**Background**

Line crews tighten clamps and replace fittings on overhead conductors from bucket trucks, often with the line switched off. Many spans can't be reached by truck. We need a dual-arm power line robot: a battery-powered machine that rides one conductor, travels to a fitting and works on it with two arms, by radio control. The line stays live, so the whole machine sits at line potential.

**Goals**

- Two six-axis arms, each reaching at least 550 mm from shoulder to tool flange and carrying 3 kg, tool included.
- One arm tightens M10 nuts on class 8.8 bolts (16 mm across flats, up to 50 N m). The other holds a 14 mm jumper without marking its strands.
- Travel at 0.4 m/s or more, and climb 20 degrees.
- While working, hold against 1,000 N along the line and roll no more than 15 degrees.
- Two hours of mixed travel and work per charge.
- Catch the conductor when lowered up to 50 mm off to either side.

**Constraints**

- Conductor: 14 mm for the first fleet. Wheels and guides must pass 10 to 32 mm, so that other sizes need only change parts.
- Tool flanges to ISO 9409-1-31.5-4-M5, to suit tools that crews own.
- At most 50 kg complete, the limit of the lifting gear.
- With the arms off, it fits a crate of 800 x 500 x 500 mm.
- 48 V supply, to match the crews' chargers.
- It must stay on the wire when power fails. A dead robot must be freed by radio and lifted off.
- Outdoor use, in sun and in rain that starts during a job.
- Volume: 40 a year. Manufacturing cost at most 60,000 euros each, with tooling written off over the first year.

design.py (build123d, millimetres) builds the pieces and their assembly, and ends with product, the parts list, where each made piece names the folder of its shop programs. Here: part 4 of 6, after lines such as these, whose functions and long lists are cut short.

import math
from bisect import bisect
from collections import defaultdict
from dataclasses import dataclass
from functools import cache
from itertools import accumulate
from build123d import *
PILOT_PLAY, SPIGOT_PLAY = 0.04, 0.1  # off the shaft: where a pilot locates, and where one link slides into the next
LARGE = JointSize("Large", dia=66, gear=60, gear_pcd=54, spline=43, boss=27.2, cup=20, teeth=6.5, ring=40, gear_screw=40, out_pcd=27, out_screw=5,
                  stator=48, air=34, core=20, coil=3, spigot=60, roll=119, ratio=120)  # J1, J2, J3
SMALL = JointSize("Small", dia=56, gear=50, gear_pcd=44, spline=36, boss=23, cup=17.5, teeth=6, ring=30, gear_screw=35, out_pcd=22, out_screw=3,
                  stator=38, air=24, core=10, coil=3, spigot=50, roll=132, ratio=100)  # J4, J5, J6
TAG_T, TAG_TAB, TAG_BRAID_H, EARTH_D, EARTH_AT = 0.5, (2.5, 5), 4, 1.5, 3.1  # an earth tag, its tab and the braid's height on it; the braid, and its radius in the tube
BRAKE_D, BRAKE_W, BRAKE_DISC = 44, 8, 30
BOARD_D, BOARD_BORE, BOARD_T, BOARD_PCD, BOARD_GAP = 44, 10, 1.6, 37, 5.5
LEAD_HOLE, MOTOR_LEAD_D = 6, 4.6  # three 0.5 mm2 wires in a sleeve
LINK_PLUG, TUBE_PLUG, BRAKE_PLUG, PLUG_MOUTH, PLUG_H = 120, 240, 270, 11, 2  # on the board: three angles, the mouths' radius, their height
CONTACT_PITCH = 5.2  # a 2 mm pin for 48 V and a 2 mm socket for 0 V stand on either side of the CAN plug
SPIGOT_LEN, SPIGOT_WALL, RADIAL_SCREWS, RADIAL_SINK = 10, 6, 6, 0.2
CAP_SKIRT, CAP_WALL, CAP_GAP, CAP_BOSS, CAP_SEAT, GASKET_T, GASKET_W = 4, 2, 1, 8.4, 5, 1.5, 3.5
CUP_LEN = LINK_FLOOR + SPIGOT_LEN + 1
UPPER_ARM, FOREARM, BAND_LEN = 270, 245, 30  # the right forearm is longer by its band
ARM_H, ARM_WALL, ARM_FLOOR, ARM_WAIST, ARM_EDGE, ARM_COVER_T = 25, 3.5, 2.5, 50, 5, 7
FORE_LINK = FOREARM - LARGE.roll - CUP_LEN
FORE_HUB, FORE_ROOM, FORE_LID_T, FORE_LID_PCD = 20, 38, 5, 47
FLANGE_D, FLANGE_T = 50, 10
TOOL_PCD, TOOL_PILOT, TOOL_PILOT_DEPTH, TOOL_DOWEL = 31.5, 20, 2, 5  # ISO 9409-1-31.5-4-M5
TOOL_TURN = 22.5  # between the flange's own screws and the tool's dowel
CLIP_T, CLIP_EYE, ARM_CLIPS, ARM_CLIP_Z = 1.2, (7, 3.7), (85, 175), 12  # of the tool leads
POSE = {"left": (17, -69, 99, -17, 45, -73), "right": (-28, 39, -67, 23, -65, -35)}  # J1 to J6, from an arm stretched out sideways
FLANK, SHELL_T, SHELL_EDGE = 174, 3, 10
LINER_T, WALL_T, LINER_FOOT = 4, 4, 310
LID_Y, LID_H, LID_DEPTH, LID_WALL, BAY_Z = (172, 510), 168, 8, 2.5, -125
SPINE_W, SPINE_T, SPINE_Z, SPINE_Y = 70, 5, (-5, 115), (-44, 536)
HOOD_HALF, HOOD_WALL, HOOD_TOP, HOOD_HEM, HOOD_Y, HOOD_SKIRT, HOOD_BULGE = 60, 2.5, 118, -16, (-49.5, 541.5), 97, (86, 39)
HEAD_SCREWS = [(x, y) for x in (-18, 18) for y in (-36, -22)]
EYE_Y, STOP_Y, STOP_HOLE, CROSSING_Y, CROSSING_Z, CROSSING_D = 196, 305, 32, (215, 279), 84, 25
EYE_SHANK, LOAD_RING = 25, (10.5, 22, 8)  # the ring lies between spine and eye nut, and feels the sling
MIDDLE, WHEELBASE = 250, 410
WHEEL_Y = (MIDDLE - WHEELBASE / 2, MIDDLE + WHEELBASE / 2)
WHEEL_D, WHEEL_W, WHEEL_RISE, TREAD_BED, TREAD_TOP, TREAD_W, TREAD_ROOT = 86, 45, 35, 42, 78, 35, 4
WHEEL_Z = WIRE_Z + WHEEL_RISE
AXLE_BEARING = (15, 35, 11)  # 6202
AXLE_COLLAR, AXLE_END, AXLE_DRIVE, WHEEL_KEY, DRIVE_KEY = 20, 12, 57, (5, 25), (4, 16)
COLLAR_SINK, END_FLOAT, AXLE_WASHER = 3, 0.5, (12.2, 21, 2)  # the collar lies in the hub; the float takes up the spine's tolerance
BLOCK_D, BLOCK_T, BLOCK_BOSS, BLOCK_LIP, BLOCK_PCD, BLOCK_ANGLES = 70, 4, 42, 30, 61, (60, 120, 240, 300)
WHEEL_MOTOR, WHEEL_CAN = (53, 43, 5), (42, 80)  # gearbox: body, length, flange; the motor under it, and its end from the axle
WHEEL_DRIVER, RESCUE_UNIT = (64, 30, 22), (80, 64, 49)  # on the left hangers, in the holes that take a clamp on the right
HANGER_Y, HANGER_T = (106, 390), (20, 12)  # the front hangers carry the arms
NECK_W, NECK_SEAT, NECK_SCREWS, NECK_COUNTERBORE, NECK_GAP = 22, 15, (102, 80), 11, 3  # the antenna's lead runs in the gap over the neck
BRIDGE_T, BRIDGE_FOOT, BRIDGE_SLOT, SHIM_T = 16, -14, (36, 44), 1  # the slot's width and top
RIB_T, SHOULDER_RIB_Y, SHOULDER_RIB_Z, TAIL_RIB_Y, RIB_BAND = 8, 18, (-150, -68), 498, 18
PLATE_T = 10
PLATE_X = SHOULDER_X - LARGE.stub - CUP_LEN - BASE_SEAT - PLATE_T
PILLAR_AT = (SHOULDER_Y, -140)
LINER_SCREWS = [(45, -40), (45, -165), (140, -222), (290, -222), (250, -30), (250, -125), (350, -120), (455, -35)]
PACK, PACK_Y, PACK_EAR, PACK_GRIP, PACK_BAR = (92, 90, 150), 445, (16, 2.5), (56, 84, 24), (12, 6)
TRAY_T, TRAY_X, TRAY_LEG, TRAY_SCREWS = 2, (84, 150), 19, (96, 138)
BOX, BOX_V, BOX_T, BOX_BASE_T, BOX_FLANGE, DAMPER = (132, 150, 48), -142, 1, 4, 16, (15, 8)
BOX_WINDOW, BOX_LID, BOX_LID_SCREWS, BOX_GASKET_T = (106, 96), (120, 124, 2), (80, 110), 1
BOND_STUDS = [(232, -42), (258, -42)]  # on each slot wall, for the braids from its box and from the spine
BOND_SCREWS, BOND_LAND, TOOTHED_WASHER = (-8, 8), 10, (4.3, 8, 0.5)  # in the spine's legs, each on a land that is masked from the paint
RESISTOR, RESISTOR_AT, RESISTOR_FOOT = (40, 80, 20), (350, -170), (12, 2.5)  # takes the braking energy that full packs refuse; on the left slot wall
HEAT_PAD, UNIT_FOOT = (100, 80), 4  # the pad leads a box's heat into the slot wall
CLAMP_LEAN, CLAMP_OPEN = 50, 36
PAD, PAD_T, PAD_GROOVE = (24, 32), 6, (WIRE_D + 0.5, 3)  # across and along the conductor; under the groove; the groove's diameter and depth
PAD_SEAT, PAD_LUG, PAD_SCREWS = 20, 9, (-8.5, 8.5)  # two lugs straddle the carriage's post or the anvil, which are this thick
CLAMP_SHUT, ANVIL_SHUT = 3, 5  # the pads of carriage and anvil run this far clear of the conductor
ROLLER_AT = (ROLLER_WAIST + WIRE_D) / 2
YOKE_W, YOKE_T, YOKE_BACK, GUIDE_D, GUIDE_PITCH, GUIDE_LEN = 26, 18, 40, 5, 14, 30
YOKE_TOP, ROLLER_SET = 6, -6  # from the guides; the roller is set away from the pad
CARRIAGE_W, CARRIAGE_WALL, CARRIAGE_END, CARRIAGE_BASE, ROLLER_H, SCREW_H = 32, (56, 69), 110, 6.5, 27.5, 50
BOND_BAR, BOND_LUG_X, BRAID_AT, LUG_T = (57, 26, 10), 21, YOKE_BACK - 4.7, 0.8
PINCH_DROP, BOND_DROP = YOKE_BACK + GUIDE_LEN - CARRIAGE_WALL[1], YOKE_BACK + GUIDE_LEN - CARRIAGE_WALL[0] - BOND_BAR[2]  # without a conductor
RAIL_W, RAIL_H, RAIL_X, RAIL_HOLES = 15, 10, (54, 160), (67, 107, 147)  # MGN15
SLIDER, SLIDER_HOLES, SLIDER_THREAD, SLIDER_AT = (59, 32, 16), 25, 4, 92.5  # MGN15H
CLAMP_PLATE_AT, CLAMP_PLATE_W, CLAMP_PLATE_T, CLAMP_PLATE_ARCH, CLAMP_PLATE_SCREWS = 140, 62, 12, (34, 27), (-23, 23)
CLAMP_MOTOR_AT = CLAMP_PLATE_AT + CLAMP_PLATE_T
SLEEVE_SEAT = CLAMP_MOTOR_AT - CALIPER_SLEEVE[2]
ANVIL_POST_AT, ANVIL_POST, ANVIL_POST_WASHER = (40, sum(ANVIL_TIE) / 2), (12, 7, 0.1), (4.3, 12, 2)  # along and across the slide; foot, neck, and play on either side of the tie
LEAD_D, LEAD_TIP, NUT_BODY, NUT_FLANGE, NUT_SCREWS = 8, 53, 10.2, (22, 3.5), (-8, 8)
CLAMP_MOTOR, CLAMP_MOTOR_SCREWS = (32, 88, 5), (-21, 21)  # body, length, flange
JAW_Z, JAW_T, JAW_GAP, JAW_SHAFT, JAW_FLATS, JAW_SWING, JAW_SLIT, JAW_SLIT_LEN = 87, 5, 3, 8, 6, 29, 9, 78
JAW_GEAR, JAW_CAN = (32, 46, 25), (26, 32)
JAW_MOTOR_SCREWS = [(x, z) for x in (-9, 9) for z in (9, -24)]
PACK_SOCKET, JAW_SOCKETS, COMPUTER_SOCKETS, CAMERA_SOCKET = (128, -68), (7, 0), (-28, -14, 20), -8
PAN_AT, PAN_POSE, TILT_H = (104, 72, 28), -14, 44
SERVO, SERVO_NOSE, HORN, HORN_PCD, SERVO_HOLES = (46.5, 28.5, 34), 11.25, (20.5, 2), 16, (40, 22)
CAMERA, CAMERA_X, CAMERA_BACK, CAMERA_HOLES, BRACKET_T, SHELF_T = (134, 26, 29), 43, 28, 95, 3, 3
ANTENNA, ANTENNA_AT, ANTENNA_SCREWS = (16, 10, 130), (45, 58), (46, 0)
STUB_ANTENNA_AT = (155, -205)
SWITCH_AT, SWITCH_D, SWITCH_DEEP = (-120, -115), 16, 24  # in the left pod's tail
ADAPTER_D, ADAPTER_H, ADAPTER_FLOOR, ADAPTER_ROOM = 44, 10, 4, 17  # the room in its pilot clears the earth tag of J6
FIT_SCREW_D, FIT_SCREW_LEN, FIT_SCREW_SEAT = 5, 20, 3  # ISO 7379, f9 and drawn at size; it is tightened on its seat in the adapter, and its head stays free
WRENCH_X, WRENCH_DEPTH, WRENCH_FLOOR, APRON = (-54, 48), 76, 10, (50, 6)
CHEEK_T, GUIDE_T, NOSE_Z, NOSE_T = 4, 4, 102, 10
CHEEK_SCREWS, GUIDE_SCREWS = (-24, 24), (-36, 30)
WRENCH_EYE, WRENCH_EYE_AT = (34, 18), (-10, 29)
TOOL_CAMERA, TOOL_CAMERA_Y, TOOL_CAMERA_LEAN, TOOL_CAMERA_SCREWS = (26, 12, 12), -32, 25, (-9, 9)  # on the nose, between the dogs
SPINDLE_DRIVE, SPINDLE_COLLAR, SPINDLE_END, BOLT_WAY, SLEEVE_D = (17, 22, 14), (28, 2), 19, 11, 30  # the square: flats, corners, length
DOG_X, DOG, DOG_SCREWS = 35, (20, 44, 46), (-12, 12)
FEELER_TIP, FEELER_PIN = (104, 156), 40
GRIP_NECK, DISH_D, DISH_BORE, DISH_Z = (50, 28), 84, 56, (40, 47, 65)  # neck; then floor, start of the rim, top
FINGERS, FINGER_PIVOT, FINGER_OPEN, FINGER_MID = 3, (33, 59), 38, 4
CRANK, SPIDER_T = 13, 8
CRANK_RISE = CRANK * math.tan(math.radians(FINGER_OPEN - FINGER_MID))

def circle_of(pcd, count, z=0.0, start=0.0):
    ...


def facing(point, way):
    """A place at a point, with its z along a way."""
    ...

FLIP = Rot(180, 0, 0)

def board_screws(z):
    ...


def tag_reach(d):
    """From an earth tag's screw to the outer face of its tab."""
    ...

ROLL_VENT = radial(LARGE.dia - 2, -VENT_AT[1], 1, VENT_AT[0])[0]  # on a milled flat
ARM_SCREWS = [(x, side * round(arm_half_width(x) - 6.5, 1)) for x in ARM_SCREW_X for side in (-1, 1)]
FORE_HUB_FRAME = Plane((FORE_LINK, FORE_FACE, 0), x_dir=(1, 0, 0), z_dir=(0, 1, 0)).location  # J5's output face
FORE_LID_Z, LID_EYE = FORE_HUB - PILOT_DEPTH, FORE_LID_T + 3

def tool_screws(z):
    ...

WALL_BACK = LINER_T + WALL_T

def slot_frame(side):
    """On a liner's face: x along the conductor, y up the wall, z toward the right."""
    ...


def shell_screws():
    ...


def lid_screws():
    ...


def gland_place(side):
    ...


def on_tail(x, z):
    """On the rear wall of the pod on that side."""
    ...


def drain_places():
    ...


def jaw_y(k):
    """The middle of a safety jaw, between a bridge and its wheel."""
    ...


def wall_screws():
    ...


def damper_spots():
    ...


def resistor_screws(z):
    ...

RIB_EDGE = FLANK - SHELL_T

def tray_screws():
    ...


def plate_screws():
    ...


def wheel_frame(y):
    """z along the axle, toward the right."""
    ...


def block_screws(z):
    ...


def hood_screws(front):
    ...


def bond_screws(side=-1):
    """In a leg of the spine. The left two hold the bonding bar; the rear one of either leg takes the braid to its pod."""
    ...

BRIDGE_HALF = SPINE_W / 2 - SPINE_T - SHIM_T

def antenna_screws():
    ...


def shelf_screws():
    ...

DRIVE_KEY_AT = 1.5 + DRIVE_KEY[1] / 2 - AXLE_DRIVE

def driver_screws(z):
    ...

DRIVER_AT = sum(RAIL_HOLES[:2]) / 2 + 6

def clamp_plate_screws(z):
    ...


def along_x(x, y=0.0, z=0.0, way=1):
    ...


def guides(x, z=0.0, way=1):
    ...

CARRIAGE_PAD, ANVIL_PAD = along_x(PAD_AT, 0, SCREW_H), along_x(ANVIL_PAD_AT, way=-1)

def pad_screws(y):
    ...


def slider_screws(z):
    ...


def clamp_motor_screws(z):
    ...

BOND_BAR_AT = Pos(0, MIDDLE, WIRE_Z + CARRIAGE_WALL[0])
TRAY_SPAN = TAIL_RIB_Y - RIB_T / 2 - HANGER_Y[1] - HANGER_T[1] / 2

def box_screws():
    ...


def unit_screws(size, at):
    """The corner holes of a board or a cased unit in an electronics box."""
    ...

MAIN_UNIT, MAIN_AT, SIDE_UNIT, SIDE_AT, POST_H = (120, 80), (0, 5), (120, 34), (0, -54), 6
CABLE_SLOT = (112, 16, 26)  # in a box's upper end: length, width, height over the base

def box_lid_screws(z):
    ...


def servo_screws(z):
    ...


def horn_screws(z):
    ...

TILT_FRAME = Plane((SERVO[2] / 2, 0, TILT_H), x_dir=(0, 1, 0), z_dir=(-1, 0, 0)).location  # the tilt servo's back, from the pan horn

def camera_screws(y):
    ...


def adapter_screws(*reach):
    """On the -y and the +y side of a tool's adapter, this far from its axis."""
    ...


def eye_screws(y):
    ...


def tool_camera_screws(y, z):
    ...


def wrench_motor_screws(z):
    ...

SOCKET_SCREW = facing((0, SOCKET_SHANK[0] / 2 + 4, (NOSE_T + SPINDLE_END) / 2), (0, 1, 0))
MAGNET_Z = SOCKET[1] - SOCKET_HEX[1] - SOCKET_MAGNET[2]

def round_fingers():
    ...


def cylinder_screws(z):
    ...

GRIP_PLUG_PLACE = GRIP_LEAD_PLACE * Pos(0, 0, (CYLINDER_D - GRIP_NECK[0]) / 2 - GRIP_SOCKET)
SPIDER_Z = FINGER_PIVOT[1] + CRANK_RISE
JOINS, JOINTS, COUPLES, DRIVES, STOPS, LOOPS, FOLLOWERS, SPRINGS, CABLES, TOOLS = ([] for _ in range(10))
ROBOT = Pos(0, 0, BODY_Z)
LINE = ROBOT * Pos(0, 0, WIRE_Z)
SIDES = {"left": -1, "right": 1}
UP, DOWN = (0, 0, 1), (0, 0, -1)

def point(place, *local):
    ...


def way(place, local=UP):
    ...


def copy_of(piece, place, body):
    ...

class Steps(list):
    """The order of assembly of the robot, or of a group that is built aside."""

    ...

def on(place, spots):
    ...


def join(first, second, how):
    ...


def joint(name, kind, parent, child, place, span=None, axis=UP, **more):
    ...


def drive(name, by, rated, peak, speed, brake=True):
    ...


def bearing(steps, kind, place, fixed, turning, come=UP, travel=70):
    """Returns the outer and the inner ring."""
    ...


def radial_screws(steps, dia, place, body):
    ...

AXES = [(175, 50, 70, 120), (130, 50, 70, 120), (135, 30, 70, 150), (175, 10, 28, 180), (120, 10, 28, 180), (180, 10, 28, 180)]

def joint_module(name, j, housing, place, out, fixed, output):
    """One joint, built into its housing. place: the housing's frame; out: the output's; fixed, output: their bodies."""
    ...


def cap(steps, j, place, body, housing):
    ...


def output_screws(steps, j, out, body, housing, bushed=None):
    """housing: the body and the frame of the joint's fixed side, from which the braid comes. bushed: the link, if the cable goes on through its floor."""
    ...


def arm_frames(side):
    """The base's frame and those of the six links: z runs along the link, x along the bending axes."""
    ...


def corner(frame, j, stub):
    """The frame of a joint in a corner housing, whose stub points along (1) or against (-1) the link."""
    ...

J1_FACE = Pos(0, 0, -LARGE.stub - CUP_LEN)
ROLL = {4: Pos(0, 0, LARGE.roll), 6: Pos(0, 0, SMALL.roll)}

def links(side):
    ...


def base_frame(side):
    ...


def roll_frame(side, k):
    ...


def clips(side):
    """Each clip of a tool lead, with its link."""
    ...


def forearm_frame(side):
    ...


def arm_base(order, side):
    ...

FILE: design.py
def arm(order, side):
    f, link, open_joints = arm_frames(side), links(side), []
    for k in range(6):
        limit, now = AXES[k][0], POSE[side][k]
        joint(f"{side} J{k + 1}", "hinge", link[k], link[k + 1], f[k + 1] * (J1_FACE if k == 0 else ROLL[k + 1] if k in (3, 5) else Pos((LARGE if k < 3 else SMALL).reach, 0, 0)),
              (-limit - now, limit - now), UP if k in (0, 3, 5) else (1, 0, 0))

    def corner_joint(k, j, place, out, fixed, output, come):
        steps = joint_module(f"{side} J{k}", j, f"{j.name} corner housing", place, out, fixed, output)
        order.group(f"{side} J{k}", steps, way(place, come), 20)
        open_joints.append((j, place, fixed, steps[0]["put"][0]))
        return fixed, place

    def roll_joint(k, housing, size, fixed, output):
        place = roll_frame(side, k)
        order.group(f"{side} J{k}", joint_module(f"{side} J{k}", SMALL, housing, place, f[k] * ROLL[k] * Rot(0, 0, TOOL_TURN if k == 6 else 0), fixed, output), way(place), 25)
        radial_screws(order, size.dia, f[k - 1] * Pos(0, 0, size.stub + SPIGOT_LEN / 2), fixed)
        return fixed, place

    def cup(j, out, body, housing):
        output_screws(order, j, out, body, housing, order.put(f"{j.name} output cup", out, body, travel=10))

    socket = Pos(0, 0, CUP_LEN - SPIGOT_LEN / 2)
    cup(LARGE, f[1] * J1_FACE, link[1], (link[0], base_frame(side)))
    upper = corner(f[2], LARGE, 1)
    housing = corner_joint(2, LARGE, corner(f[1], LARGE, -1), upper, link[1], link[2], (-1, 0, 0))
    radial_screws(order, LARGE.dia, f[1] * J1_FACE * socket, link[1])

    trough = order.put("Upper arm", upper, link[2], travel=10)
    output_screws(order, LARGE, upper, link[2], housing, trough)
    elbow = upper * Pos(UPPER_ARM, 0, 0)
    housing = corner_joint(3, LARGE, corner(f[3], LARGE, 1), elbow, link[3], link[2], DOWN)
    output_screws(order, LARGE, elbow, link[2], housing, trough)
    order.put("Upper arm cover", upper * Pos(0, 0, ARM_H), link[2], travel=10)
    order.several("Cap screw M3x10", on(upper, [(x, y, ARM_H + ARM_COVER_T - 3.2) for x, y in ARM_SCREWS]), link[2])

    housing = roll_joint(4, "Forearm housing", LARGE, link[3], link[4])
    cup(SMALL, f[4] * ROLL[4], link[4], housing)
    sockets = [f[4] * ROLL[4] * socket]
    if side == "right":
        order.put("Forearm band", f[4] * ROLL[4] * Pos(0, 0, CUP_LEN), link[4], travel=15)
        sockets.append(sockets[0] * Pos(0, 0, BAND_LEN))
    fore = forearm_frame(side)
    forearm = order.put("Forearm", fore, link[4], (1, 0, 0), 15)
    for place in sockets:
        radial_screws(order, SMALL.dia, place, link[4])

    hub = fore * FORE_HUB_FRAME
    housing = corner_joint(5, SMALL, corner(f[5], SMALL, 1), hub, link[5], link[4], DOWN)
    output_screws(order, SMALL, hub, link[4], housing, forearm)
    order.put("Forearm lid", hub * Pos(0, 0, FORE_LID_Z), link[4], travel=10)
    order.several("Countersunk screw M3x10", on(hub, circle_of(FORE_LID_PCD, 3, FORE_LID_Z + FORE_LID_T)), link[4])

    housing = roll_joint(6, "Flange housing", SMALL, link[5], link[6])
    flange = order.put("Tool flange", f[6] * ROLL[6], link[6], travel=10)
    output_screws(order, SMALL, f[6] * ROLL[6] * Rot(0, 0, TOOL_TURN), link[6], housing)
    face = tool_frame(side)
    join(order.put("Dowel 5x10", face * Pos(TOOL_PCD / 2, 0, -5), link[6], travel=10), flange, "press")
    order.put("Tool adapter", face, link[6], travel=10)
    order.several("Cap screw M5x12", on(face, tool_screws(ADAPTER_FLOOR)), link[6])
    for open_joint in open_joints:  # the caps go on once the leads under them are plugged in
        cap(order, *open_joint)
    order.put(f"{side.capitalize()} arm vent", roll_frame(side, 4) * ROLL_VENT, link[3], travel=15)
    for body, seat in clips(side):
        order.put("Cable clip", seat, body, travel=10)
        order.several("Cap screw M3x5", [seat * Pos(0, 0, CLIP_T)], body, 15)
    TOOLS.append({"on": flange, "at": point(face), "payload_kg": 3})


def tool_frame(side):
    return arm_frames(side)[6] * ROLL[6] * Pos(0, 0, FLANGE_T)


def wrench_head(order):
    face, body, spindle_body, steps = tool_frame("left"), "left tool", "wrench spindle", Steps()
    steps.put("Wrench base", face, body)
    steps.put("Wrench driver", face * Plane((WRENCH_EYE_AT[0], APRON[1] - WRENCH_DEPTH / 2, WRENCH_EYE_AT[1]), x_dir=(1, 0, 0), z_dir=(0, -1, 0)).location, body, DOWN, 10)
    steps.several("Countersunk screw M3x12", on(face, eye_screws(-WRENCH_DEPTH / 2)), body)

    aside, nose = Steps(), face * Pos(0, 0, NOSE_Z)
    plate = aside.put("Wrench nose", nose, body)
    for turn in (0, 180):
        dog = nose * Rot(0, 0, turn) * Pos(DOG_X, 0, NOSE_T)
        aside.put("Wrench dog", dog, body, travel=10)
        aside.several("Cap screw M5x20", on(dog, [Pos(0, y, -NOSE_T) * FLIP for y in DOG_SCREWS]), body)
    aside.put("Tool camera", nose * Pos(0, TOOL_CAMERA_Y, NOSE_T), body, travel=10)
    aside.several("Cap screw M3x16", on(nose, tool_camera_screws(TOOL_CAMERA_Y, 0)), body)
    outer, inner = bearing(aside, "Spindle", nose, body, spindle_body, DOWN, 10)
    spindle = aside.put("Wrench spindle", nose, spindle_body, DOWN, 30)
    motor = aside.unit([("Wrench gearmotor", body), ("Wrench gearmotor output", spindle_body)], nose, DOWN, 25)
    aside.several("Cap screw M5x12", on(nose, wrench_motor_screws(NOSE_T / 2)), body)
    socket = aside.put("Socket", nose * Pos(0, 0, SPINDLE_END), spindle_body, travel=30)
    join(aside.put("Socket magnet", nose * Pos(0, 0, SPINDLE_END + MAGNET_Z), spindle_body, travel=20), socket, "glue")
    aside.several("Set screw M4x4", [nose * SOCKET_SCREW], spindle_body, 10)
    for pair in ((outer, plate), (inner, spindle)):
        join(*pair, "press")
    cheeks = [face * along_x(WRENCH_X[0] - CHEEK_T), face * along_x(WRENCH_X[1])]
    spots = lambda k, z: [facing((WRENCH_X[k] + (2 * k - 1) * CHEEK_T, y, z), (2 * k - 1, 0, 0)) for y in CHEEK_SCREWS]
    for k, cheek in enumerate(cheeks):
        aside.put("Wrench cheek", cheek, body, (0, 0, 2 * k - 1), 10)
        aside.several("Cap screw M4x10", on(face, spots(k, NOSE_Z + NOSE_T / 2)), body)
    steps.group("wrench nose", aside, way(face), 30)
    for k in (0, 1):
        steps.several("Cap screw M4x10", on(face, spots(k, WRENCH_FLOOR / 2)), body)
    top = face * Plane((0, WRENCH_DEPTH / 2 + GUIDE_T, 0), x_dir=(1, 0, 0), z_dir=(0, -1, 0)).location
    steps.put("Guide plate", top, body, DOWN, 10)
    steps.several("Cap screw M4x10", on(top, [Pos(x, z) * FLIP for x in GUIDE_SCREWS for z in (WRENCH_FLOOR / 2, NOSE_Z + NOSE_T / 2)]), body)
    steps.put("Feeler pin", top * Pos(*FEELER_TIP, GUIDE_T) * FLIP, body, DOWN, 10)
    steps.several("Cap screw M4x10", [top * Pos(*FEELER_TIP) * FLIP], body)
    order.group("wrench head", steps, way(face), 15)
    for screw, place in zip(("Fitted screw", "Cap screw M4x30"), adapter_screws(ADAPTER_D / 2 - FIT_SCREW_SEAT, WRENCH_DEPTH / 2 + GUIDE_T)):
        order.several(screw, [face * place], body)
    joint("wrench", "hinge", body, spindle_body, nose * Pos(0, 0, NOSE_T / 2))
    drive("wrench", motor, 50, 80, 60, brake=False)  # an M10 8.8 nut takes 45 to 49 N m


def gripper(order):
    face, body, (pivot_r, pivot_z), steps = tool_frame("right"), "right tool", FINGER_PIVOT, Steps()
    dish = steps.put("Gripper body", face, body)
    cylinder = steps.unit([("Grip cylinder", body), ("Grip rod", "grip rod")], face)
    steps.several("Cap screw M3x8", on(face, cylinder_screws(DISH_Z[0] + 2)), body)
    aside = Steps()
    spider = aside.put("Spider", face * Pos(0, 0, SPIDER_Z), "grip rod")
    across = lambda turn, r, z, length: face * turn * facing((r, -length / 2, z), (0, 1, 0))
    for k, turn in enumerate(round_fingers(), 1):
        pivot = face * turn * Pos(pivot_r, 0, pivot_z) * Rot(0, FINGER_OPEN, 0)
        finger = aside.put("Finger", pivot, f"finger {k}", (1, 0, 0), 30)
        join(aside.put("Finger pad", pivot, f"finger {k}", (-1, 0, 0), 10), finger, "glue")
        join(aside.put("Dowel 4x28", across(turn, pivot_r - CRANK, SPIDER_Z, 28), "grip rod", travel=30), spider, "press")
    steps.group("fingers", aside, way(face), 30)
    steps.several("Cap screw M3x14", [face * Pos(0, 0, SPIDER_Z + SPIDER_T / 2)], "grip rod")
    for k, turn in enumerate(round_fingers(), 1):
        join(steps.put("Dowel 4x45", across(turn, pivot_r, pivot_z, 45), body, travel=50), dish, "press")
        joint(f"finger {k}", "hinge", body, f"finger {k}", face * turn * Pos(pivot_r, 0, pivot_z), (-2 * (FINGER_OPEN - FINGER_MID) - 1, 1), (0, 1, 0))
        pin = face * turn * Pos(pivot_r - CRANK, 0, SPIDER_Z)
        LOOPS.append({"between": [f"finger {k}", "grip rod"], "type": "slot", "at": point(pin), "axis": way(pin, (0, 1, 0)), "along": way(pin, (-CRANK, 0, CRANK_RISE))})
    order.group("gripper", steps, way(face), 15)
    order.several("Countersunk screw M4x12", on(face, adapter_screws(*[GRIP_NECK[0] / 2 - RADIAL_SINK] * 2)), body, 15)
    order.put("Gripper plug", face * GRIP_PLUG_PLACE, body, travel=20)
    joint("grip", "slide", body, "grip rod", face * Pos(0, 0, DISH_Z[0]), (-round(2 * CRANK_RISE, 1), 0))
    drive("grip", cylinder, 700, 850, 5)


def wheel(steps, k, end):
    place, body = ROBOT * wheel_frame(WHEEL_Y[k]), f"{end} wheel"
    aside = Steps()
    hub = aside.put("Wheel hub", place, body)
    tread = aside.put("Wheel tread", place, body, travel=WHEEL_W)  # it is pressed and cured onto the hub
    join(tread, hub, "overmould")
    steps.group(body, aside, list(DOWN), 130)
    aside = Steps()
    axle = aside.put("Axle", place, body)
    keys = [aside.put("Key 5x25", place * Pos(AXLE_BEARING[0] / 2 - 3, 0, 0), body, (1, 0, 0), 10)]
    steps.group(f"{end} axle", aside, way(place, DOWN), 110)
    for side, leg in (("right", place * Pos(0, 0, SPINE_W / 2)), ("left", place * FLIP * Pos(0, 0, SPINE_W / 2))):
        aside = Steps()
        block = aside.put("Bearing block", leg, "frame")
        outer, inner = bearing(aside, "Axle", leg * Pos(0, 0, -AXLE_BEARING[2]), "frame", body, DOWN, 15)
        steps.group(f"{end} {side} block", aside, way(leg), 40)
        join(outer, block, "press")
        join(inner, axle, "press")
        if side == "right":
            steps.several("Cap screw M4x10", on(leg, block_screws(BLOCK_T)), "frame")
            steps.put("Axle washer", leg, body, travel=15)
            steps.put("Axle nut", leg * Pos(0, 0, AXLE_WASHER[2]), body, travel=15)
    keys.append(steps.put("Key 4x16", place * Pos(AXLE_END / 2 - 2.5, 0, DRIVE_KEY_AT), body, (1, 0, 0), 10))
    for key in keys:
        join(key, axle, "press")
    flange = leg * Pos(0, 0, BLOCK_T)
    motor = steps.unit([("Wheel gearmotor", "frame"), ("Wheel gearmotor output", body)], flange, travel=30)
    steps.several("Cap screw M4x14", on(flange, block_screws(WHEEL_MOTOR[2])), "frame", 50)
    joint(body, "hinge", "frame", body, place)
    drive(body, motor, 6, 15, 900)
    return tread


def sprung_roller(steps, name, place, carrier, roller, spring, drop):
    """A roller in its yoke, on two shoulder screws and two springs. place: x away from the conductor, z along it."""
    yoke_body, roller_body, aside = f"{name} yoke", f"{name} roller", Steps()
    yoke = aside.put("Yoke", place, yoke_body)
    axle = place * Pos(ROLLER_AT, 0, ROLLER_SET) * Rot(-90, 0, 0)
    wheel_ = aside.put(roller, axle, roller_body, (-1, 0, 0), 30)
    join(aside.put("Dowel 5x26", axle * Pos(0, 0, -YOKE_W / 2), yoke_body, travel=30), yoke, "press")
    for seat in on(place, guides(YOKE_BACK)):
        coil = steps.put(spring, seat, yoke_body, DOWN, 20)
        SPRINGS.append({"copy": coil, "from": [yoke_body, point(seat)], "to": [carrier, point(seat, 0, 0, CARRIAGE_WALL[0] - YOKE_BACK)]})
    steps.group(yoke_body, aside, way(place, (-1, 0, 0)), 45)
    screws = steps.several("Shoulder screw", on(place, guides(YOKE_BACK)), yoke_body, 45)
    joint(name, "slide", carrier, yoke_body, place * Pos(sum(CARRIAGE_WALL) / 2, 0, 0), (-drop, CLAMP_SHUT), (1, 0, 0))
    joint(roller_body, "hinge", yoke_body, roller_body, axle)
    FOLLOWERS.append({"joint": name, "between": [wheel_, "Conductor-1"], "toward": -1})
    return screws[0]


def clamp_frame(k, side=1):
    """On a hanger's inner face."""
    inward, lean = 1 - 2 * k, math.radians(CLAMP_LEAN)
    return LINE * Plane((0, HANGER_Y[k] + inward * HANGER_T[k] / 2, 0), x_dir=(side * math.cos(lean), 0, -math.sin(lean)), z_dir=(0, inward, 0)).location


def brake_pad(steps, place, body):
    pad = steps.put("Brake pad", place * Pos(0, -SPIGOT_PLAY / 2, 0), body, DOWN, 15)
    steps.several("Cap screw M3x12", on(place, pad_screws((PAD[1] - SPIGOT_PLAY) / 2)), body)
    return pad


def through_hanger(steps, k, place, spots=None):
    steps.several(("Button screw M5x30", "Button screw M5x20")[k], on(place, spots or clamp_plate_screws(-HANGER_T[k])), "frame")

def clamp(steps, k, end):
    place, body, caliper, screw_body = clamp_frame(k), f"{end} carriage", f"{end} caliper", f"{end} lead screw"
    steps.put("Rail", place, "frame", travel=20)
    steps.several("Cap screw M3x12", on(place, [(x, 0, RAIL_H - 4.5) for x in RAIL_HOLES]), "frame")
    steps.put("Rail slider", place, body, (-1, 0, 0), 75)
    aside = Steps()
    carriage = aside.put("Carriage", place, body)
    back = place * along_x(CARRIAGE_WALL[1], 0, SCREW_H)
    nut = aside.put("Lead nut", back, body, travel=20)
    aside.several("Cap screw M3x10", on(back, [(x, 0, NUT_FLANGE[1]) for x in NUT_SCREWS]), body)
    pad = brake_pad(aside, place * CARRIAGE_PAD, body)
    guide = sprung_roller(aside, f"{end} pinch", place * Pos(0, 0, ROLLER_H), body, "Pinch roller", "Pinch spring", PINCH_DROP)
    steps.group(body, aside, way(place), 30)
    steps.several("Cap screw M3x10", on(place, slider_screws(SLIDER[2] + CARRIAGE_BASE)), body, 50)

    on_sleeves = lambda x: on(place * along_x(x, 0, SCREW_H), clamp_motor_screws(0))
    aside = Steps()
    plate = aside.put("Clamp plate", place * along_x(CLAMP_PLATE_AT), "frame")
    for bush in aside.several("Caliper bush", on_sleeves(CLAMP_PLATE_AT), "frame", 15):
        join(bush, plate, "press")
    steps.group(f"{end} clamp plate", aside, way(place), 30)
    through_hanger(steps, k, place)
    post = place * Pos(ANVIL_POST_AT[0], (2 * k - 1) * ANVIL_POST_AT[1], 0)
    steps.put("Anvil post", post, "frame")
    through_hanger(steps, k, post, [Pos(0, 0, -HANGER_T[k]) * FLIP])
    aside, turned_over = Steps(), place * Pos(0, 0, SCREW_H) * Rot(180 * (1 - k), 0, 0)
    anvil = aside.put("Anvil", turned_over, caliper)
    anvil_pad = brake_pad(aside, turned_over * ANVIL_PAD, caliper)
    for seat, top in zip(on_sleeves(SLEEVE_SEAT), on_sleeves(CLAMP_PLATE_AT)):  # 104 N together, against the pinch roller's 76
        SPRINGS.append({"copy": aside.put("Caliper spring", seat, caliper, travel=20), "from": [caliper, point(seat)], "to": ["frame", point(top)]})
    steps.group(f"{end} anvil", aside, way(place), 30)
    tip = post * Pos(0, 0, SCREW_H + PAD_SEAT / 2 + ANVIL_POST[2])
    steps.put("Anvil post washer", tip, "frame", travel=20)
    steps.several("Cap screw M4x10", [tip * Pos(0, 0, ANVIL_POST_WASHER[2])], "frame")
    steps.several("Caliper sleeve", on_sleeves(SLEEVE_SEAT), caliper)
    face = place * along_x(CLAMP_MOTOR_AT, 0, SCREW_H)
    motor = steps.unit([("Clamp gearmotor", caliper), ("Lead screw", screw_body)], face, travel=110)
    steps.several("Cap screw M5x45", on(face, clamp_motor_screws(CLAMP_MOTOR[2])), caliper, 50)

    name = f"{end} clamp"  # its way in ends on the conductor: rail and screw let it go on to -9
    joint(name, "slide", "frame", body, place * Pos(SLIDER_AT, 0, RAIL_H), (-CLAMP_SHUT, CLAMP_OPEN), (1, 0, 0))
    joint(caliper, "slide", "frame", caliper, place * Pos(CLAMP_PLATE_AT + CLAMP_PLATE_T / 2, 0, SCREW_H), (0, ANVIL_SHUT), (1, 0, 0))
    joint(screw_body, "hinge", caliper, screw_body, face)
    COUPLES.append({"follows": screw_body, "drive": name, "ratio": -180, "between": [motor[1], nut], "unit": True})
    drive(name, motor, 2000, 2500, 5)
    STOPS.extend([{"joint": name, "at": CLAMP_OPEN, "between": [carriage, anvil]}, {"joint": name, "at": -CLAMP_SHUT, "between": [pad, "Conductor-1"]},
                  {"joint": caliper, "at": 0, "between": [motor[0], plate]}, {"joint": caliper, "at": ANVIL_SHUT, "between": [anvil_pad, "Conductor-1"]},
                  {"joint": f"{end} pinch", "at": -PINCH_DROP, "between": [guide, carriage]}])


def hanger_units(steps, k):
    """What a left hanger carries in place of a clamp."""
    place = clamp_frame(k, -1)
    steps.put("Wheel driver", place, "frame", travel=10)
    steps.several("Cap screw M3x10", on(place, driver_screws(UNIT_FOOT)), "frame")
    if k == 0:
        steps.put("Rescue unit", place, "frame", travel=10)
        through_hanger(steps, k, place)


def bridge_frame(k):
    """z toward the wheel, y up."""
    return ROBOT * Plane((0, HANGER_Y[k], JAW_Z), x_dir=(1 - 2 * k, 0, 0), z_dir=(0, 2 * k - 1, 0)).location


def safety_jaw(k, end):
    steps, place, body = Steps(), bridge_frame(k), f"{end} jaw"
    bridge = steps.put("Bridge", place, "frame")
    for side in (-1, 1):
        flank = ROBOT * Plane((side * BRIDGE_HALF, HANGER_Y[k], 0), x_dir=(0, side, 0), z_dir=(side, 0, 0)).location
        join(steps.put("Bridge shim", flank, "frame", travel=10), bridge, "glue")
    face = place * Pos(0, 0, -BRIDGE_T / 2)
    join(steps.put("Jaw bush", face, "frame", travel=20), bridge, "press")
    motor = steps.unit([("Jaw gearmotor", "frame"), ("Jaw gearmotor shaft", body)], face, DOWN, 30)
    steps.several("Cap screw M3x16", on(face, [(x, y, BRIDGE_T - 4) for x, y in JAW_MOTOR_SCREWS]), "frame")
    pivot = ROBOT * Pos(0, jaw_y(k), JAW_Z) * Rot(90, 0, 0)
    steps.put("Safety jaw", pivot, body, (0, 0, 1 - 2 * k), 15)
    outside = face * Pos(0, 0, BRIDGE_T + JAW_GAP + JAW_T)
    steps.put("Jaw washer", outside, body, travel=10)
    steps.several("Cap screw M3x8", [outside * Pos(0, 0, 0.8)], body)
    joint(body, "hinge", "frame", body, pivot, (0, JAW_SWING), DOWN)
    drive(body, motor, 1, 2, 180)
    return steps


BRAID_ENDS = [("bond yoke", LINE * facing((0, MIDDLE + YOKE_TOP, BRAID_AT), (0, 1, 0))), ("frame", ROBOT * BOND_BAR_AT * Pos(BOND_LUG_X, 0, 0) * FLIP)]


def spine(order):
    steps = Steps()
    steps.put("Spine", ROBOT, "frame")
    for side in (-1, 1):
        for y in CROSSING_Y:
            steps.put("Spine grommet", ROBOT * along_x(side * SPINE_W / 2, y, CROSSING_Z, side), "frame", travel=15)
    treads = [wheel(steps, k, end) for k, end in enumerate(("front", "rear"))]
    aside = Steps()
    bar = aside.put("Bonding bar", ROBOT * BOND_BAR_AT, "frame")
    guide = sprung_roller(aside, "bond", LINE * Plane((0, MIDDLE, 0), x_dir=UP, z_dir=(0, 1, 0)).location, "frame", "Bonding wheel", "Bonding spring", BOND_DROP)
    for body, seat in BRAID_ENDS:
        aside.put("Ring lug", seat, body, travel=10)
        aside.several("Cap screw M3x6", [seat * Pos(0, 0, LUG_T)], body, 15)
    STOPS.append({"joint": "bond", "at": -BOND_DROP, "between": [guide, bar]})
    steps.group("bonding wheel", aside, list(DOWN), 120)
    for side, screw in ((-1, "Cap screw M4x14"), (1, "Cap screw M4x6")):
        lands = on(ROBOT, bond_screws(side))
        steps.several("Toothed washer M4", lands, "frame", 10)
        steps.put("Ring lug M4", spine_lugs(side)[0], "frame", travel=10)
        steps.several(screw, [*(land * Pos(0, 0, TOOTHED_WASHER[2]) for land in lands[:-1]), spine_lugs(side)[0] * Pos(0, 0, LUG_T)], "frame")
    for k, end in enumerate(("front", "rear")):
        steps.group(f"{end} bridge", safety_jaw(k, end), list(DOWN), 130)
    order.extend(steps)
    return treads


def flank_frame(side, x):
    """x aft, z out of the flank, on the level of the pack's middle."""
    return ROBOT * Plane((side * x, 0, BAY_Z), x_dir=(0, 1, 0), z_dir=(side, 0, 0)).location


def outward(side, x, spots):
    return on(ROBOT, [facing((side * x, y, z), (side, 0, 0)) for y, z in spots])


def box_frame(side):
    """On top of an electronics box's base; y up the wall."""
    wall = slot_frame(side)
    return ROBOT * Plane(wall.from_local_coords((MIDDLE, BOX_V, side * (WALL_BACK + DAMPER[1] + BOX_BASE_T))), x_dir=(0, side, 0), z_dir=wall.z_dir * side).location


def electronics(side):
    steps, place = Steps(), box_frame(side)
    under = place * Pos(0, 0, -BOX_BASE_T)
    join(steps.put("Box base", under, "frame"), steps.put("Heat pad", under, "frame", DOWN, 10), "glue")
    if side > 0:
        steps.put("Computer", place * Pos(*MAIN_AT), "frame")
        steps.several("Cap screw M3x8", on(place, [(x, y, UNIT_FOOT) for x, y in unit_screws(MAIN_UNIT, MAIN_AT)]), "frame")
    else:
        steps.several("Board pillar", on(place, unit_screws(MAIN_UNIT, MAIN_AT)), "frame")
        steps.put("Power board", place * Pos(*MAIN_AT, POST_H), "frame")
        steps.several("Cap screw M3x5", on(place, [(x, y, POST_H + BOARD_T) for x, y in unit_screws(MAIN_UNIT, MAIN_AT)]), "frame")
    steps.put("Radio" if side > 0 else "Converter", place * Pos(*SIDE_AT), "frame")
    steps.several("Cap screw M3x8", on(place, [(x, y, UNIT_FOOT) for x, y in unit_screws(SIDE_UNIT, SIDE_AT)]), "frame")
    aside = Steps()
    cover = aside.put("Box cover", place, "frame")
    for nut in aside.several("Clinch nut M3", on(place, [Pos(spot) * FLIP for spot in box_lid_screws(BOX[2] - BOX_T)]), "frame", 5):
        join(nut, cover, "press")
    steps.group(f"{'right' if side > 0 else 'left'} box cover", aside, way(place), 60)
    steps.put("Computer box grommet" if side > 0 else "Box grommet", place * Plane((0, BOX[1] / 2, CABLE_SLOT[2]), x_dir=(1, 0, 0), z_dir=(0, 1, 0)).location, "frame", travel=10)
    join(steps.put("Box gasket", place * Pos(0, 0, BOX[2]), "frame", travel=10), cover, "glue")
    steps.put("Box lid", place * Pos(0, 0, BOX[2] + BOX_GASKET_T), "frame", travel=10)
    steps.several("Cap screw M3x8", on(place, box_lid_screws(BOX[2] + BOX_GASKET_T + BOX_LID[2])), "frame")
    return steps


def wall_frame(side, u, v):
    """On the back of a slot wall; y up the wall."""
    return box_frame(side) * Pos(side * (u - MIDDLE), v - BOX_V, -BOX_BASE_T - DAMPER[1])


def box_lugs(side):
    """The ends of a box's braid: under the cover's upper front screw, and on the slot wall."""
    return wall_frame(side, *damper_spots()[1]) * Pos(0, 0, DAMPER[1] + BOX_BASE_T + BOX_T), wall_frame(side, *BOND_STUDS[0])


def spine_lugs(side):
    """The ends of a pod's braid: on the spine's leg, and on the slot wall."""
    return ROBOT * bond_screws(side)[-1] * Pos(0, 0, TOOTHED_WASHER[2]), wall_frame(side, *BOND_STUDS[1])


def pod(order, name):
    side, steps = SIDES[name], Steps()
    slot = ROBOT * slot_frame(side).location
    inward = lambda u, v, depth: slot * Pos(u, v, side * depth) * (FLIP if side > 0 else Location())
    rib = lambda y: ROBOT * Plane((0, y, 0), x_dir=(side, 0, 0), z_dir=(0, -side, 0)).location
    title = name.capitalize()
    steps.put(f"{title} slot wall", slot * Pos(0, 0, LINER_T if side > 0 else -WALL_BACK), "frame")
    for k, end in enumerate(("front", "rear")):
        aside = Steps()
        aside.put(f"{end.capitalize()} hanger", rib(HANGER_Y[k]), "frame")
        clamp(aside, k, end) if side > 0 else hanger_units(aside, k)
        steps.group(f"{name} {end} hanger", aside, way(slot, (0, 0, side)), 60)
    steps.put("Shoulder rib", rib(SHOULDER_RIB_Y), "frame", (1, 0, 0))
    steps.put("Tail rib", rib(TAIL_RIB_Y), "frame", (1, 0, 0))
    steps.several("Button screw M4x12", [inward(u, v, LINER_T) for u, v in wall_screws()], "frame")
    steps.put(f"{title} slot liner", slot * Pos(0, 0, 0 if side > 0 else -LINER_T), "frame", (0, 0, -side), 30)
    steps.several("Countersunk screw M4x8", [inward(u, v, 0) for u, v in LINER_SCREWS], "frame")
    tray_y = HANGER_Y[1] + HANGER_T[1] / 2 + TRAY_SPAN / 2
    steps.put("Battery tray", ROBOT * Pos(side * sum(TRAY_X) / 2, tray_y, BAY_Z - PACK[2] / 2) * Rot(0, 0, 90 - 90 * side), "frame", (1, 0, 0), 100)
    for screw, y, thick, out in (("Cap screw M4x20", HANGER_Y[1], HANGER_T[1], -1), ("Cap screw M4x16", TAIL_RIB_Y, RIB_T, 1)):
        heads = on(ROBOT, [facing((side * x, y + out * thick / 2, z), (0, out, 0)) for x, z in tray_screws()])
        steps.several(screw, heads, "frame")
        steps.several("Nut M4", [head * Pos(0, 0, -thick - TRAY_T) * FLIP for head in heads], "frame", 15)
    box = box_frame(side)
    steps.several("Damper", on(box, [(x, y, -BOX_BASE_T - DAMPER[1]) for x, y in box_screws()]), "frame")
    steps.group(f"{name} electronics", electronics(side), way(box), 130)
    on_box, studs = box_lugs(side)[0], [wall_frame(side, *stud) for stud in BOND_STUDS]
    steps.several("Ring lug M4", [on_box, *studs], "frame")
    seats = on(box, [(x, y, BOX_T) for x, y in box_screws()])
    steps.several("Cap screw M4x10", [seat * Pos(0, 0, LUG_T * (point(seat) == point(on_box))) for seat in seats], "frame")
    steps.several("Cap screw M4x6", [stud * Pos(0, 0, LUG_T) for stud in studs], "frame")
    if side < 0:
        seat = wall_frame(side, *RESISTOR_AT)
        steps.put("Braking resistor", seat, "frame", travel=20)
        steps.several("Cap screw M4x6", on(seat, resistor_screws(RESISTOR_FOOT[1])), "frame")
    plate = ROBOT * along_x(PLATE_X if side > 0 else -PLATE_X - PLATE_T)
    steps.put("Shoulder plate", plate, "frame", (0, 0, side), 60)
    steps.several("Cap screw M5x20", outward(side, PLATE_X + PLATE_T, plate_screws()), "frame")
    steps.several("Shell pillar", outward(side, PLATE_X + PLATE_T, [PILLAR_AT]), "frame")
    order.group(f"{name} pod", steps, way(clamp_frame(0, side), (1, 0, 0)), 200)
    order.several("Cap screw M6x30", outward(side, SPINE_W / 2 + NECK_SEAT, [(y, z) for y in HANGER_Y for z in NECK_SCREWS]), "frame")


def pod_skin(order, name):
    side = SIDES[name]
    aside, inside = Steps(), Pos(0, 0, -SHELL_T) * FLIP
    aside.put(f"{name.capitalize()} pod shell", ROBOT, "frame")
    tail = ("Stub antenna", "Antenna nut", on_tail(*STUB_ANTENNA_AT)) if side > 0 else ("Main switch", "Main switch nut", on_tail(*SWITCH_AT))
    for piece, nut, place in (("Cable gland", "Gland nut", gland_place(side)), tail):
        aside.put(piece, ROBOT * place, "frame", travel=30)
        aside.put(nut, ROBOT * place * inside, "frame", travel=25)
    if side > 0:
        aside.several("Drain plug", on(ROBOT, drain_places()), "frame", 10)
    order.group(f"{name} shell", aside, [side, 0, 0], 180)
    order.several("Button screw M4x12", outward(side, FLANK, shell_screws()), "frame")
    order.put("Battery pack", flank_frame(side, RIB_EDGE), "frame", travel=100)
    order.several("Button screw M4x12", outward(side, RIB_EDGE + PACK_EAR[1], [(HANGER_Y[1], BAY_Z), (TAIL_RIB_Y, BAY_Z)]), "frame")
    lid = flank_frame(side, FLANK)
    order.append({"put": [copy_of("Pod lid", lid, "frame")], "path": [[0, 5.5, 0], [side * 20, 0, 0]]})
    order.several("Button screw M4x16", outward(side, FLANK + LID_DEPTH - 2.4, lid_screws()), "frame")


def head(order):
    for front in (True, False):
        steps = Steps()
        hood = steps.put("Front hood" if front else "Rear hood", ROBOT, "frame")
        if front:
            for piece, places in (("Insert M3", antenna_screws()), ("Insert M4", shelf_screws())):
                for insert in steps.several(piece, on(ROBOT, places), "frame", 12):
                    join(insert, hood, "press")  # set with heat
            join(steps.put("Hood seal", ROBOT, "frame", travel=140), hood, "glue")
        else:
            steps.put("Stop button", ROBOT * Pos(0, STOP_Y, HOOD_TOP), "frame", travel=35)
            steps.put("Stop button nut", ROBOT * Pos(0, STOP_Y, SPINE_Z[1]) * FLIP, "frame", travel=35)
        order.group("front hood" if front else "rear hood", steps, list(UP), 190)
        order.several("Button screw M4x8", on(ROBOT, [(x, y, HOOD_TOP) for x, y in hood_screws(front)]), "frame")
    order.put("Eye bolt", ROBOT * Pos(0, EYE_Y, SPINE_Z[1]), "frame", travel=30)
    under_eye = ROBOT * Pos(0, EYE_Y, SPINE_Z[1] - SPINE_T) * FLIP
    order.put("Load ring", under_eye, "frame", travel=360)
    order.put("Eye nut", under_eye * Pos(0, 0, LOAD_RING[2]), "frame", travel=360)
    order.put("Head block", ROBOT, "frame", (0, -1, 0), 45)
    order.several("Button screw M6x16", on(ROBOT, [(x, y, SPINE_Z[1]) for x, y in HEAD_SCREWS]), "frame")
    order.put("Blade antenna", ROBOT * Plane((ANTENNA_AT[0], HOOD_Y[0], 0), x_dir=(1, 0, 0), z_dir=(0, -1, 0)).location, "frame", travel=10)
    order.several("Cap screw M3x12", on(ROBOT, [place * Pos(0, 0, ANTENNA[1] - 4) for place in antenna_screws()]), "frame")


SHELF = ROBOT * Pos(PAN_AT)
PAN = SHELF * Pos(0, 0, SERVO[2] + HORN[1]) * Rot(0, 0, PAN_POSE)
TILT = PAN * Pos(0, 0, TILT_H)


def camera_head(steps):
    aside, servo = Steps(), SHELF * Rot(0, 0, 90)
    aside.put("Camera shelf", SHELF, "frame")
    pan = aside.unit([("Servo", "frame"), ("Servo horn", "camera pan", Rot(0, 0, PAN_POSE))], servo, travel=20)
    aside.several("Cap screw M2.5x6", on(servo, [Pos(spot) * FLIP for spot in servo_screws(-SHELF_T)]), "frame", 10)
    steps.group("pan servo", aside, [1, 0, 0], 20)
    steps.several("Button screw M4x10", on(ROBOT, [place * Pos(0, 0, SHELF_T) for place in shelf_screws()]), "frame")
    steps.put("Pan bracket", PAN, "camera pan", travel=10)
    steps.several("Cap screw M2x6", on(PAN, horn_screws(BRACKET_T)), "camera pan")
    tilt = steps.unit([("Servo", "camera pan"), ("Servo horn", "camera tilt")], PAN * TILT_FRAME, (0, -1, 0), 40)
    steps.several("Cap screw M2.5x6", on(PAN * TILT_FRAME, [Pos(spot) * FLIP for spot in servo_screws(-BRACKET_T)]), "camera pan")
    aside = Steps()
    aside.put("Camera bracket", TILT, "camera tilt")
    aside.put("Stereo camera", TILT, "camera tilt", (0, -1, 0), 10)
    aside.several("Button screw M4x8", on(TILT, camera_screws(BRACKET_T - CAMERA_BACK)), "camera tilt")
    steps.group("camera", aside, way(TILT), 40)
    steps.several("Cap screw M2x6", on(TILT * along_x(-SERVO[2] / 2 - HORN[1] - BRACKET_T, way=-1), horn_screws(0)), "camera tilt", 10)
    joint("pan", "hinge", "frame", "camera pan", PAN, (-6, 104))
    joint("tilt", "hinge", "camera pan", "camera tilt", TILT, (-45, 30), (1, 0, 0))
    drive("pan", pan, 0.8, 3, 180, brake=False)
    drive("tilt", tilt, 0.8, 3, 180, brake=False)


def lay_out():
    order = Steps()
    wire = copy_of("Conductor", LINE, "line")
    joint("travel", "slide", "line", "frame", LINE * Pos(0, MIDDLE, 0), (-600, 600), (0, 1, 0), comes_out=True)
    treads = spine(order)
    for name in SIDES:
        pod(order, name)
        arm_base(order, name)
        pod_skin(order, name)
    head(order)
    camera_head(order)
    for name in SIDES:
        arm(order, name)
        arm_cables(name)
    wrench_head(order)
    gripper(order)
    body_cables()
    tool_leads()
    order.append({"put": [wire], "from": [0, 1, 0], "travel": 1500})  # in use the robot is lowered onto it, with jaws and clamps open
    for end, tread in zip(("front", "rear"), treads):
        COUPLES.append({"follows": f"{end} wheel", "drive": "travel", "between": [tread, wire], "friction": True})
    return order



CORE_D, PACK_CORE_D, TOOL_LEAD_D, WHEEL_LEAD_D, COAX_D, BRAID_D = 2.1, 3.6, 5, 5, 2.5, 2.5
# Leads of single cores, which bend where a jacket would not: each core's colour, and its contact's place across the plug.
ARM_CORES = [("red plastic", CONTACT_PITCH), ("black plastic", -CONTACT_PITCH), ("orange plastic", 0)]  # two of 1.5 mm2, and the screened CAN pair
PACK_CORES = [("red plastic", 3.6), ("black plastic", -3.6)]  # 2.5 mm2, to an XT60
# The left box's leads, from front to rear as they leave it: diameter over all, and the row of their plug on the power board.
HARNESS = {"rescue": (3, 1), "left arm": (5, 0), "left tool": (TOOL_LEAD_D, 1), "front wheel": (WHEEL_LEAD_D, 0), "right tool": (TOOL_LEAD_D, 1), "right arm": (5, 0), "front jaw": (3, 1),
           "rear jaw": (3, 1), "rear wheel": (WHEEL_LEAD_D, 0), "computer": (4.5, 1), "right pack": (7.6, 0), "stop": (3, 1), "left pack": (7.6, 0), "resistor": (4, None), "switch": (2.5, None)}
PLUG_ROWS, PLUG_PITCH, PLUG_TOP, SLOT_PITCH, COAX_X = (28, -27), (17, 15.5), 8, 7, 41
CONVERTER_PLUG, RESISTOR_PLUG = (52, -6), (-52.5, -15)
ARM_PLUG = (-6, -1, 6)  # along the power board's row: an XT30's two solder cups, each for one 1.5 mm2 core, and the bus plug beside it
COMPUTER_LEADS = (3, 3.5, HARNESS["computer"][0])  # servos, camera, power board


def power_plug(name):
    """On the power board."""
    row = HARNESS[name][1]
    neighbours = [other for other in HARNESS if HARNESS[other][1] == row]
    return ((len(neighbours) - 1) / 2 - neighbours.index(name)) * PLUG_PITCH[row], PLUG_ROWS[row]


def slot_x(name):
    return ((len(HARNESS) - 1) / 2 - list(HARNESS).index(name)) * SLOT_PITCH


def slot_leads(side):
    """Place and diameter of each lead in a box's slot."""
    if side < 0:
        return [(slot_x(name), d) for name, (d, _) in HARNESS.items()]
    return [*zip(COMPUTER_SOCKETS, COMPUTER_LEADS), (-COAX_X, COAX_D), (COAX_X, COAX_D)]


def at(body, place, *spots):
    return [(body, (place * Pos(spot)).position) for spot in spots]


def cable(d, corners, finish="black rubber", bend=4):
    """Straight from corner to corner, and round each on a radius of bend diameters, or on what there is room for."""
    spots = [spot for _, spot in corners]
    legs = [b - a for a, b in zip(spots, spots[1:])]
    ways = [leg.normalized() for leg in legs]
    turns = [0, *(math.tan(math.radians(a.get_angle(b)) / 2) for a, b in zip(ways, ways[1:])), 0]
    room = [leg.length / max(a + b, 1e-6) for leg, a, b in zip(legs, turns, turns[1:])]
    through = [(corners[0][0], spots[0], ways[0])]
    for k in range(1, len(legs)):
        cut = turns[k] * min(bend * d, room[k - 1], room[k])
        for spot, heading in ((spots[k] - ways[k - 1] * cut, ways[k - 1]), (spots[k] + ways[k] * cut, ways[k])):
            if min((spot - through[-1][1]).length, (spot - spots[-1]).length) > d / 2:
                through.append((corners[k][0], spot, heading))
    through.append((corners[-1][0], spots[-1], ways[-1]))
    CABLES.append({"d": d, "finish": finish, "through": [[body, [round(v, 2) for v in spot], [round(v, 4) for v in heading]] for body, spot, heading in through]})


def bundle(d, cores, corners, across, first=None, bend=3.2):
    """Cores laid round a common line, which fan out to their contacts at both ends. across: the way along each plug's row of contacts; first: their places in the first plug, if these differ."""
    spots, across = [spot for _, spot in corners], [Vector(side) for side in across]
    ways = [(b - a).normalized() for a, b in zip(spots, spots[1:])]
    sides = [(across[0] - ways[0] * across[0].dot(ways[0])).normalized()]
    for a, b in zip(ways, ways[1:]):
        sides.append(sides[-1] - (a + b) * (sides[-1].dot(b) / (1 + a.dot(b))))
    twist = math.atan2(sides[-1].cross(across[1]).dot(ways[-1]), sides[-1].dot(across[1]))
    run = [0, *accumulate((b - a).length for a, b in zip(spots, spots[1:]))]
    step = 2 * math.pi / len(cores)
    for n, (finish, contact) in enumerate(cores):
        shifts = []
        for k in range(1, len(ways)):
            a, b, turn = ways[k - 1], ways[k], (n - 0.5) * step + math.pi / 2 + twist * run[k] / run[-1]
            shift = (sides[k - 1] * math.cos(turn) + a.cross(sides[k - 1]) * math.sin(turn)) * (d / 2 / math.sin(step / 2))
            shifts.append(shift - a * (shift.dot(b) / (1 + a.dot(b))))
        cable(d, [(body, spot + shift) for (body, spot), shift in zip(corners, [across[0] * (first[n] if first else contact), *shifts, across[1] * contact])], finish, bend)


BOARD_UNDER = BRAKE_W + BOARD_GAP
PLUG_Z = BOARD_UNDER + BOARD_T + PLUG_H
BOARD_TAG = board_screws(BOARD_UNDER + BOARD_T)[1]


def joint_leads(j, back, body):
    r = BOARD_PCD / 2
    cable(MOTOR_LEAD_D, at(body, back, (r, 0, j.stack_end - j.back + j.coil), (r, 0, BOARD_UNDER)), "red plastic")
    cable(1.2, at(body, back * Rot(0, 0, BRAKE_PLUG), (r - 1.5, -10, BRAKE_W), (r - 1.5, -10, BOARD_UNDER - 1.5), (r, -3, BOARD_UNDER - 1.5)), "blue plastic")


def back_of(j, place):
    return place * Pos(0, 0, -j.back) * FLIP


def off_the_tag(body, tag, d, pcd):
    """The corners of an earth braid, from a tag's tab into the joint's tube."""
    return at(body, tag, (-tag_reach(d), 0, TAG_BRAID_H), (EARTH_AT - pcd / 2, 0, TAG_BRAID_H), (EARTH_AT - pcd / 2, 0, -10))


# Each of the next three gives the corners of a lead from a driver board, and the way along its plug.


def down_the_tube(j, place, fixed):
    """From a board's inner plug into its joint's tube."""
    plug = back_of(j, place) * Rot(0, 0, TUBE_PLUG)
    return at(fixed, plug, (PLUG_MOUTH, 0, PLUG_Z), (-1, 0, PLUG_Z + 1), (-1, 0, -8), (0, 0, -30)), way(plug, (0, 1, 0))


def through_the_stub(j, place, body):
    """From a board's other plug, over the board, toward the stub of its corner housing."""
    back = back_of(j, place)
    plug = back * Rot(0, 0, LINK_PLUG)
    return at(body, plug, (PLUG_MOUTH, 0, PLUG_Z), (3, 0, PLUG_Z + 2)) + at(body, back, (14, 0, PLUG_Z + 2.5)), way(plug, (0, 1, 0))


def off_the_board(j, place, body, across):
    plug = back_of(j, place) * Rot(0, 0, LINK_PLUG)
    return at(body, plug, (PLUG_MOUTH, 0, PLUG_Z), (-across, 0, PLUG_Z + 1)), way(plug, (0, 1, 0))


def arm_lead(start, between, end, first=None):
    bundle(CORE_D, ARM_CORES, start[0] + between + end[0][::-1], (start[1], end[1]), first)


def arm_cables(side):
    """Power and bus, from board to board. Each core has its own plug, and these pass a joint's tube one after the other."""
    f, link = arm_frames(side), links(side)
    shoulder, elbow, wrist, upper, fore = corner(f[1], LARGE, -1), corner(f[3], LARGE, 1), corner(f[5], SMALL, 1), corner(f[2], LARGE, 1), forearm_frame(side)
    over = PLUG_Z + 2.5
    arm_lead(down_the_tube(LARGE, base_frame(side), link[0]), at(link[1], back_of(LARGE, shoulder), (LARGE.stub + 4, 0, CAP_SKIRT), (26, 0, over)), through_the_stub(LARGE, shoulder, link[1]))
    arm_lead(down_the_tube(LARGE, shoulder, link[1]), at(link[2], upper, (0, 0, 20), (UPPER_ARM / 2, 0, 18), (UPPER_ARM, 0, 20)), down_the_tube(LARGE, elbow, link[3]))
    arm_lead(down_the_tube(SMALL, roll_frame(side, 4), link[3]), at(link[4], fore, (14, 0, 0), (72, 37, 0), (88, 38.5, 0), (FORE_LINK, 42, 0)), down_the_tube(SMALL, wrist, link[5]))
    for k, j, place in ((3, LARGE, elbow), (5, SMALL, wrist)):
        arm_lead(through_the_stub(j, place, link[k]), [], off_the_board(SMALL, roll_frame(side, k + 1), link[k], over - CAP_SKIRT))


def inside(*spots):
    return at("frame", ROBOT, *spots)


def mirrored(side, *spots):
    return inside(*[(side * x, y, z) for x, y, z in spots])


def out_of_box(side, x, rise):
    """Through the slot of an electronics box, and this far on."""
    return at("frame", box_frame(side), (x, BOX[1] / 2 - 9, CABLE_SLOT[2]), (x, BOX[1] / 2 + rise, CABLE_SLOT[2]))


def from_power_board(name, rise):
    (x, y), board = power_plug(name), box_frame(-1) * Pos(*MAIN_AT, POST_H + BOARD_T)
    over = [(x, y, 29)] if HARNESS[name][1] == 0 else [(x, y, 35), (slot_x(name), 28, 35)]
    return at("frame", board, (x, y, PLUG_TOP), *over) + out_of_box(-1, slot_x(name), rise)


# Where a cable lies in the spine's grommets: which pair, then aft and up from their middle.
CROSSINGS = {"right tool": (0, 0, 5), "right arm": (0, 5, -3), "front jaw": (0, -5, -3), "right pack": (1, -3, 4.5), "computer": (1, -3, -5), "rear jaw": (1, 4, -5), "stop": (1, 6, 3)}


def crossing(name, x):
    pair, aft, up = CROSSINGS[name]
    return x, CROSSING_Y[pair] + aft, CROSSING_Z + up


def up_the_hood(name, side):
    """Between the spine's leg and the hood, from below to the grommet."""
    x, y, z = crossing(name, 53 if CROSSINGS[name][2] > 0 else 48)
    return mirrored(side, (x, y, 10), (x, y, z))


def to_the_right(name):
    return from_power_board(name, 20) + up_the_hood(name, -1) + up_the_hood(name, 1)[::-1]

def drive_cables(k, end):
    """To the wheel's driver and on to its motor; to the jaw and on to the clamp."""
    toward, hanger, level = 2 * k - 1, clamp_frame(k, -1), WHEEL_DRIVER[2]
    cable(WHEEL_LEAD_D, from_power_board(f"{end} wheel", 32) + at("frame", hanger, (DRIVER_AT, 0, level + 24), (DRIVER_AT, 0, level)))
    can, low = -SPINE_W / 2 - BLOCK_T - WHEEL_MOTOR[1] / 2, WHEEL_Z - WHEEL_CAN[1] + 6
    beside = at("frame", hanger, *[(DRIVER_AT - 8, -toward * across, level - 5) for across in (WHEEL_DRIVER[1] / 2, WHEEL_DRIVER[1] / 2 + 14)])
    cable(4, beside + inside((can - 8, WHEEL_Y[k] - toward * 44, low), (can - 8, WHEEL_Y[k] - toward * 19.5, low)))
    jaw, socket = f"{end} jaw", HANGER_Y[k] - toward * (BRIDGE_T / 2 + JAW_GEAR[2] + JAW_CAN[1])
    to_motor = lambda side: inside(crossing(jaw, side * JAW_SOCKETS[0]), *[(side * JAW_SOCKETS[0], socket - toward * out, JAW_Z + JAW_SOCKETS[1]) for out in (6, 0)])
    cable(3, from_power_board(jaw, 20) + up_the_hood(jaw, -1) + to_motor(-1))
    tail = CLAMP_MOTOR_AT + CLAMP_MOTOR[1] - 20
    along = lambda body, *spots: at(body, clamp_frame(k), *[(t, toward * across, high) for t, across, high in spots])
    cable(3, along(f"{end} caliper", (tail, CLAMP_MOTOR[0] / 2, SCREW_H), (tail, 30, SCREW_H)) + along("frame", (140, 38, SCREW_H), (125, 30, SCREW_H + 36))
          + inside((54, crossing(jaw, 0)[1], -30)) + up_the_hood(jaw, 1) + to_motor(1))
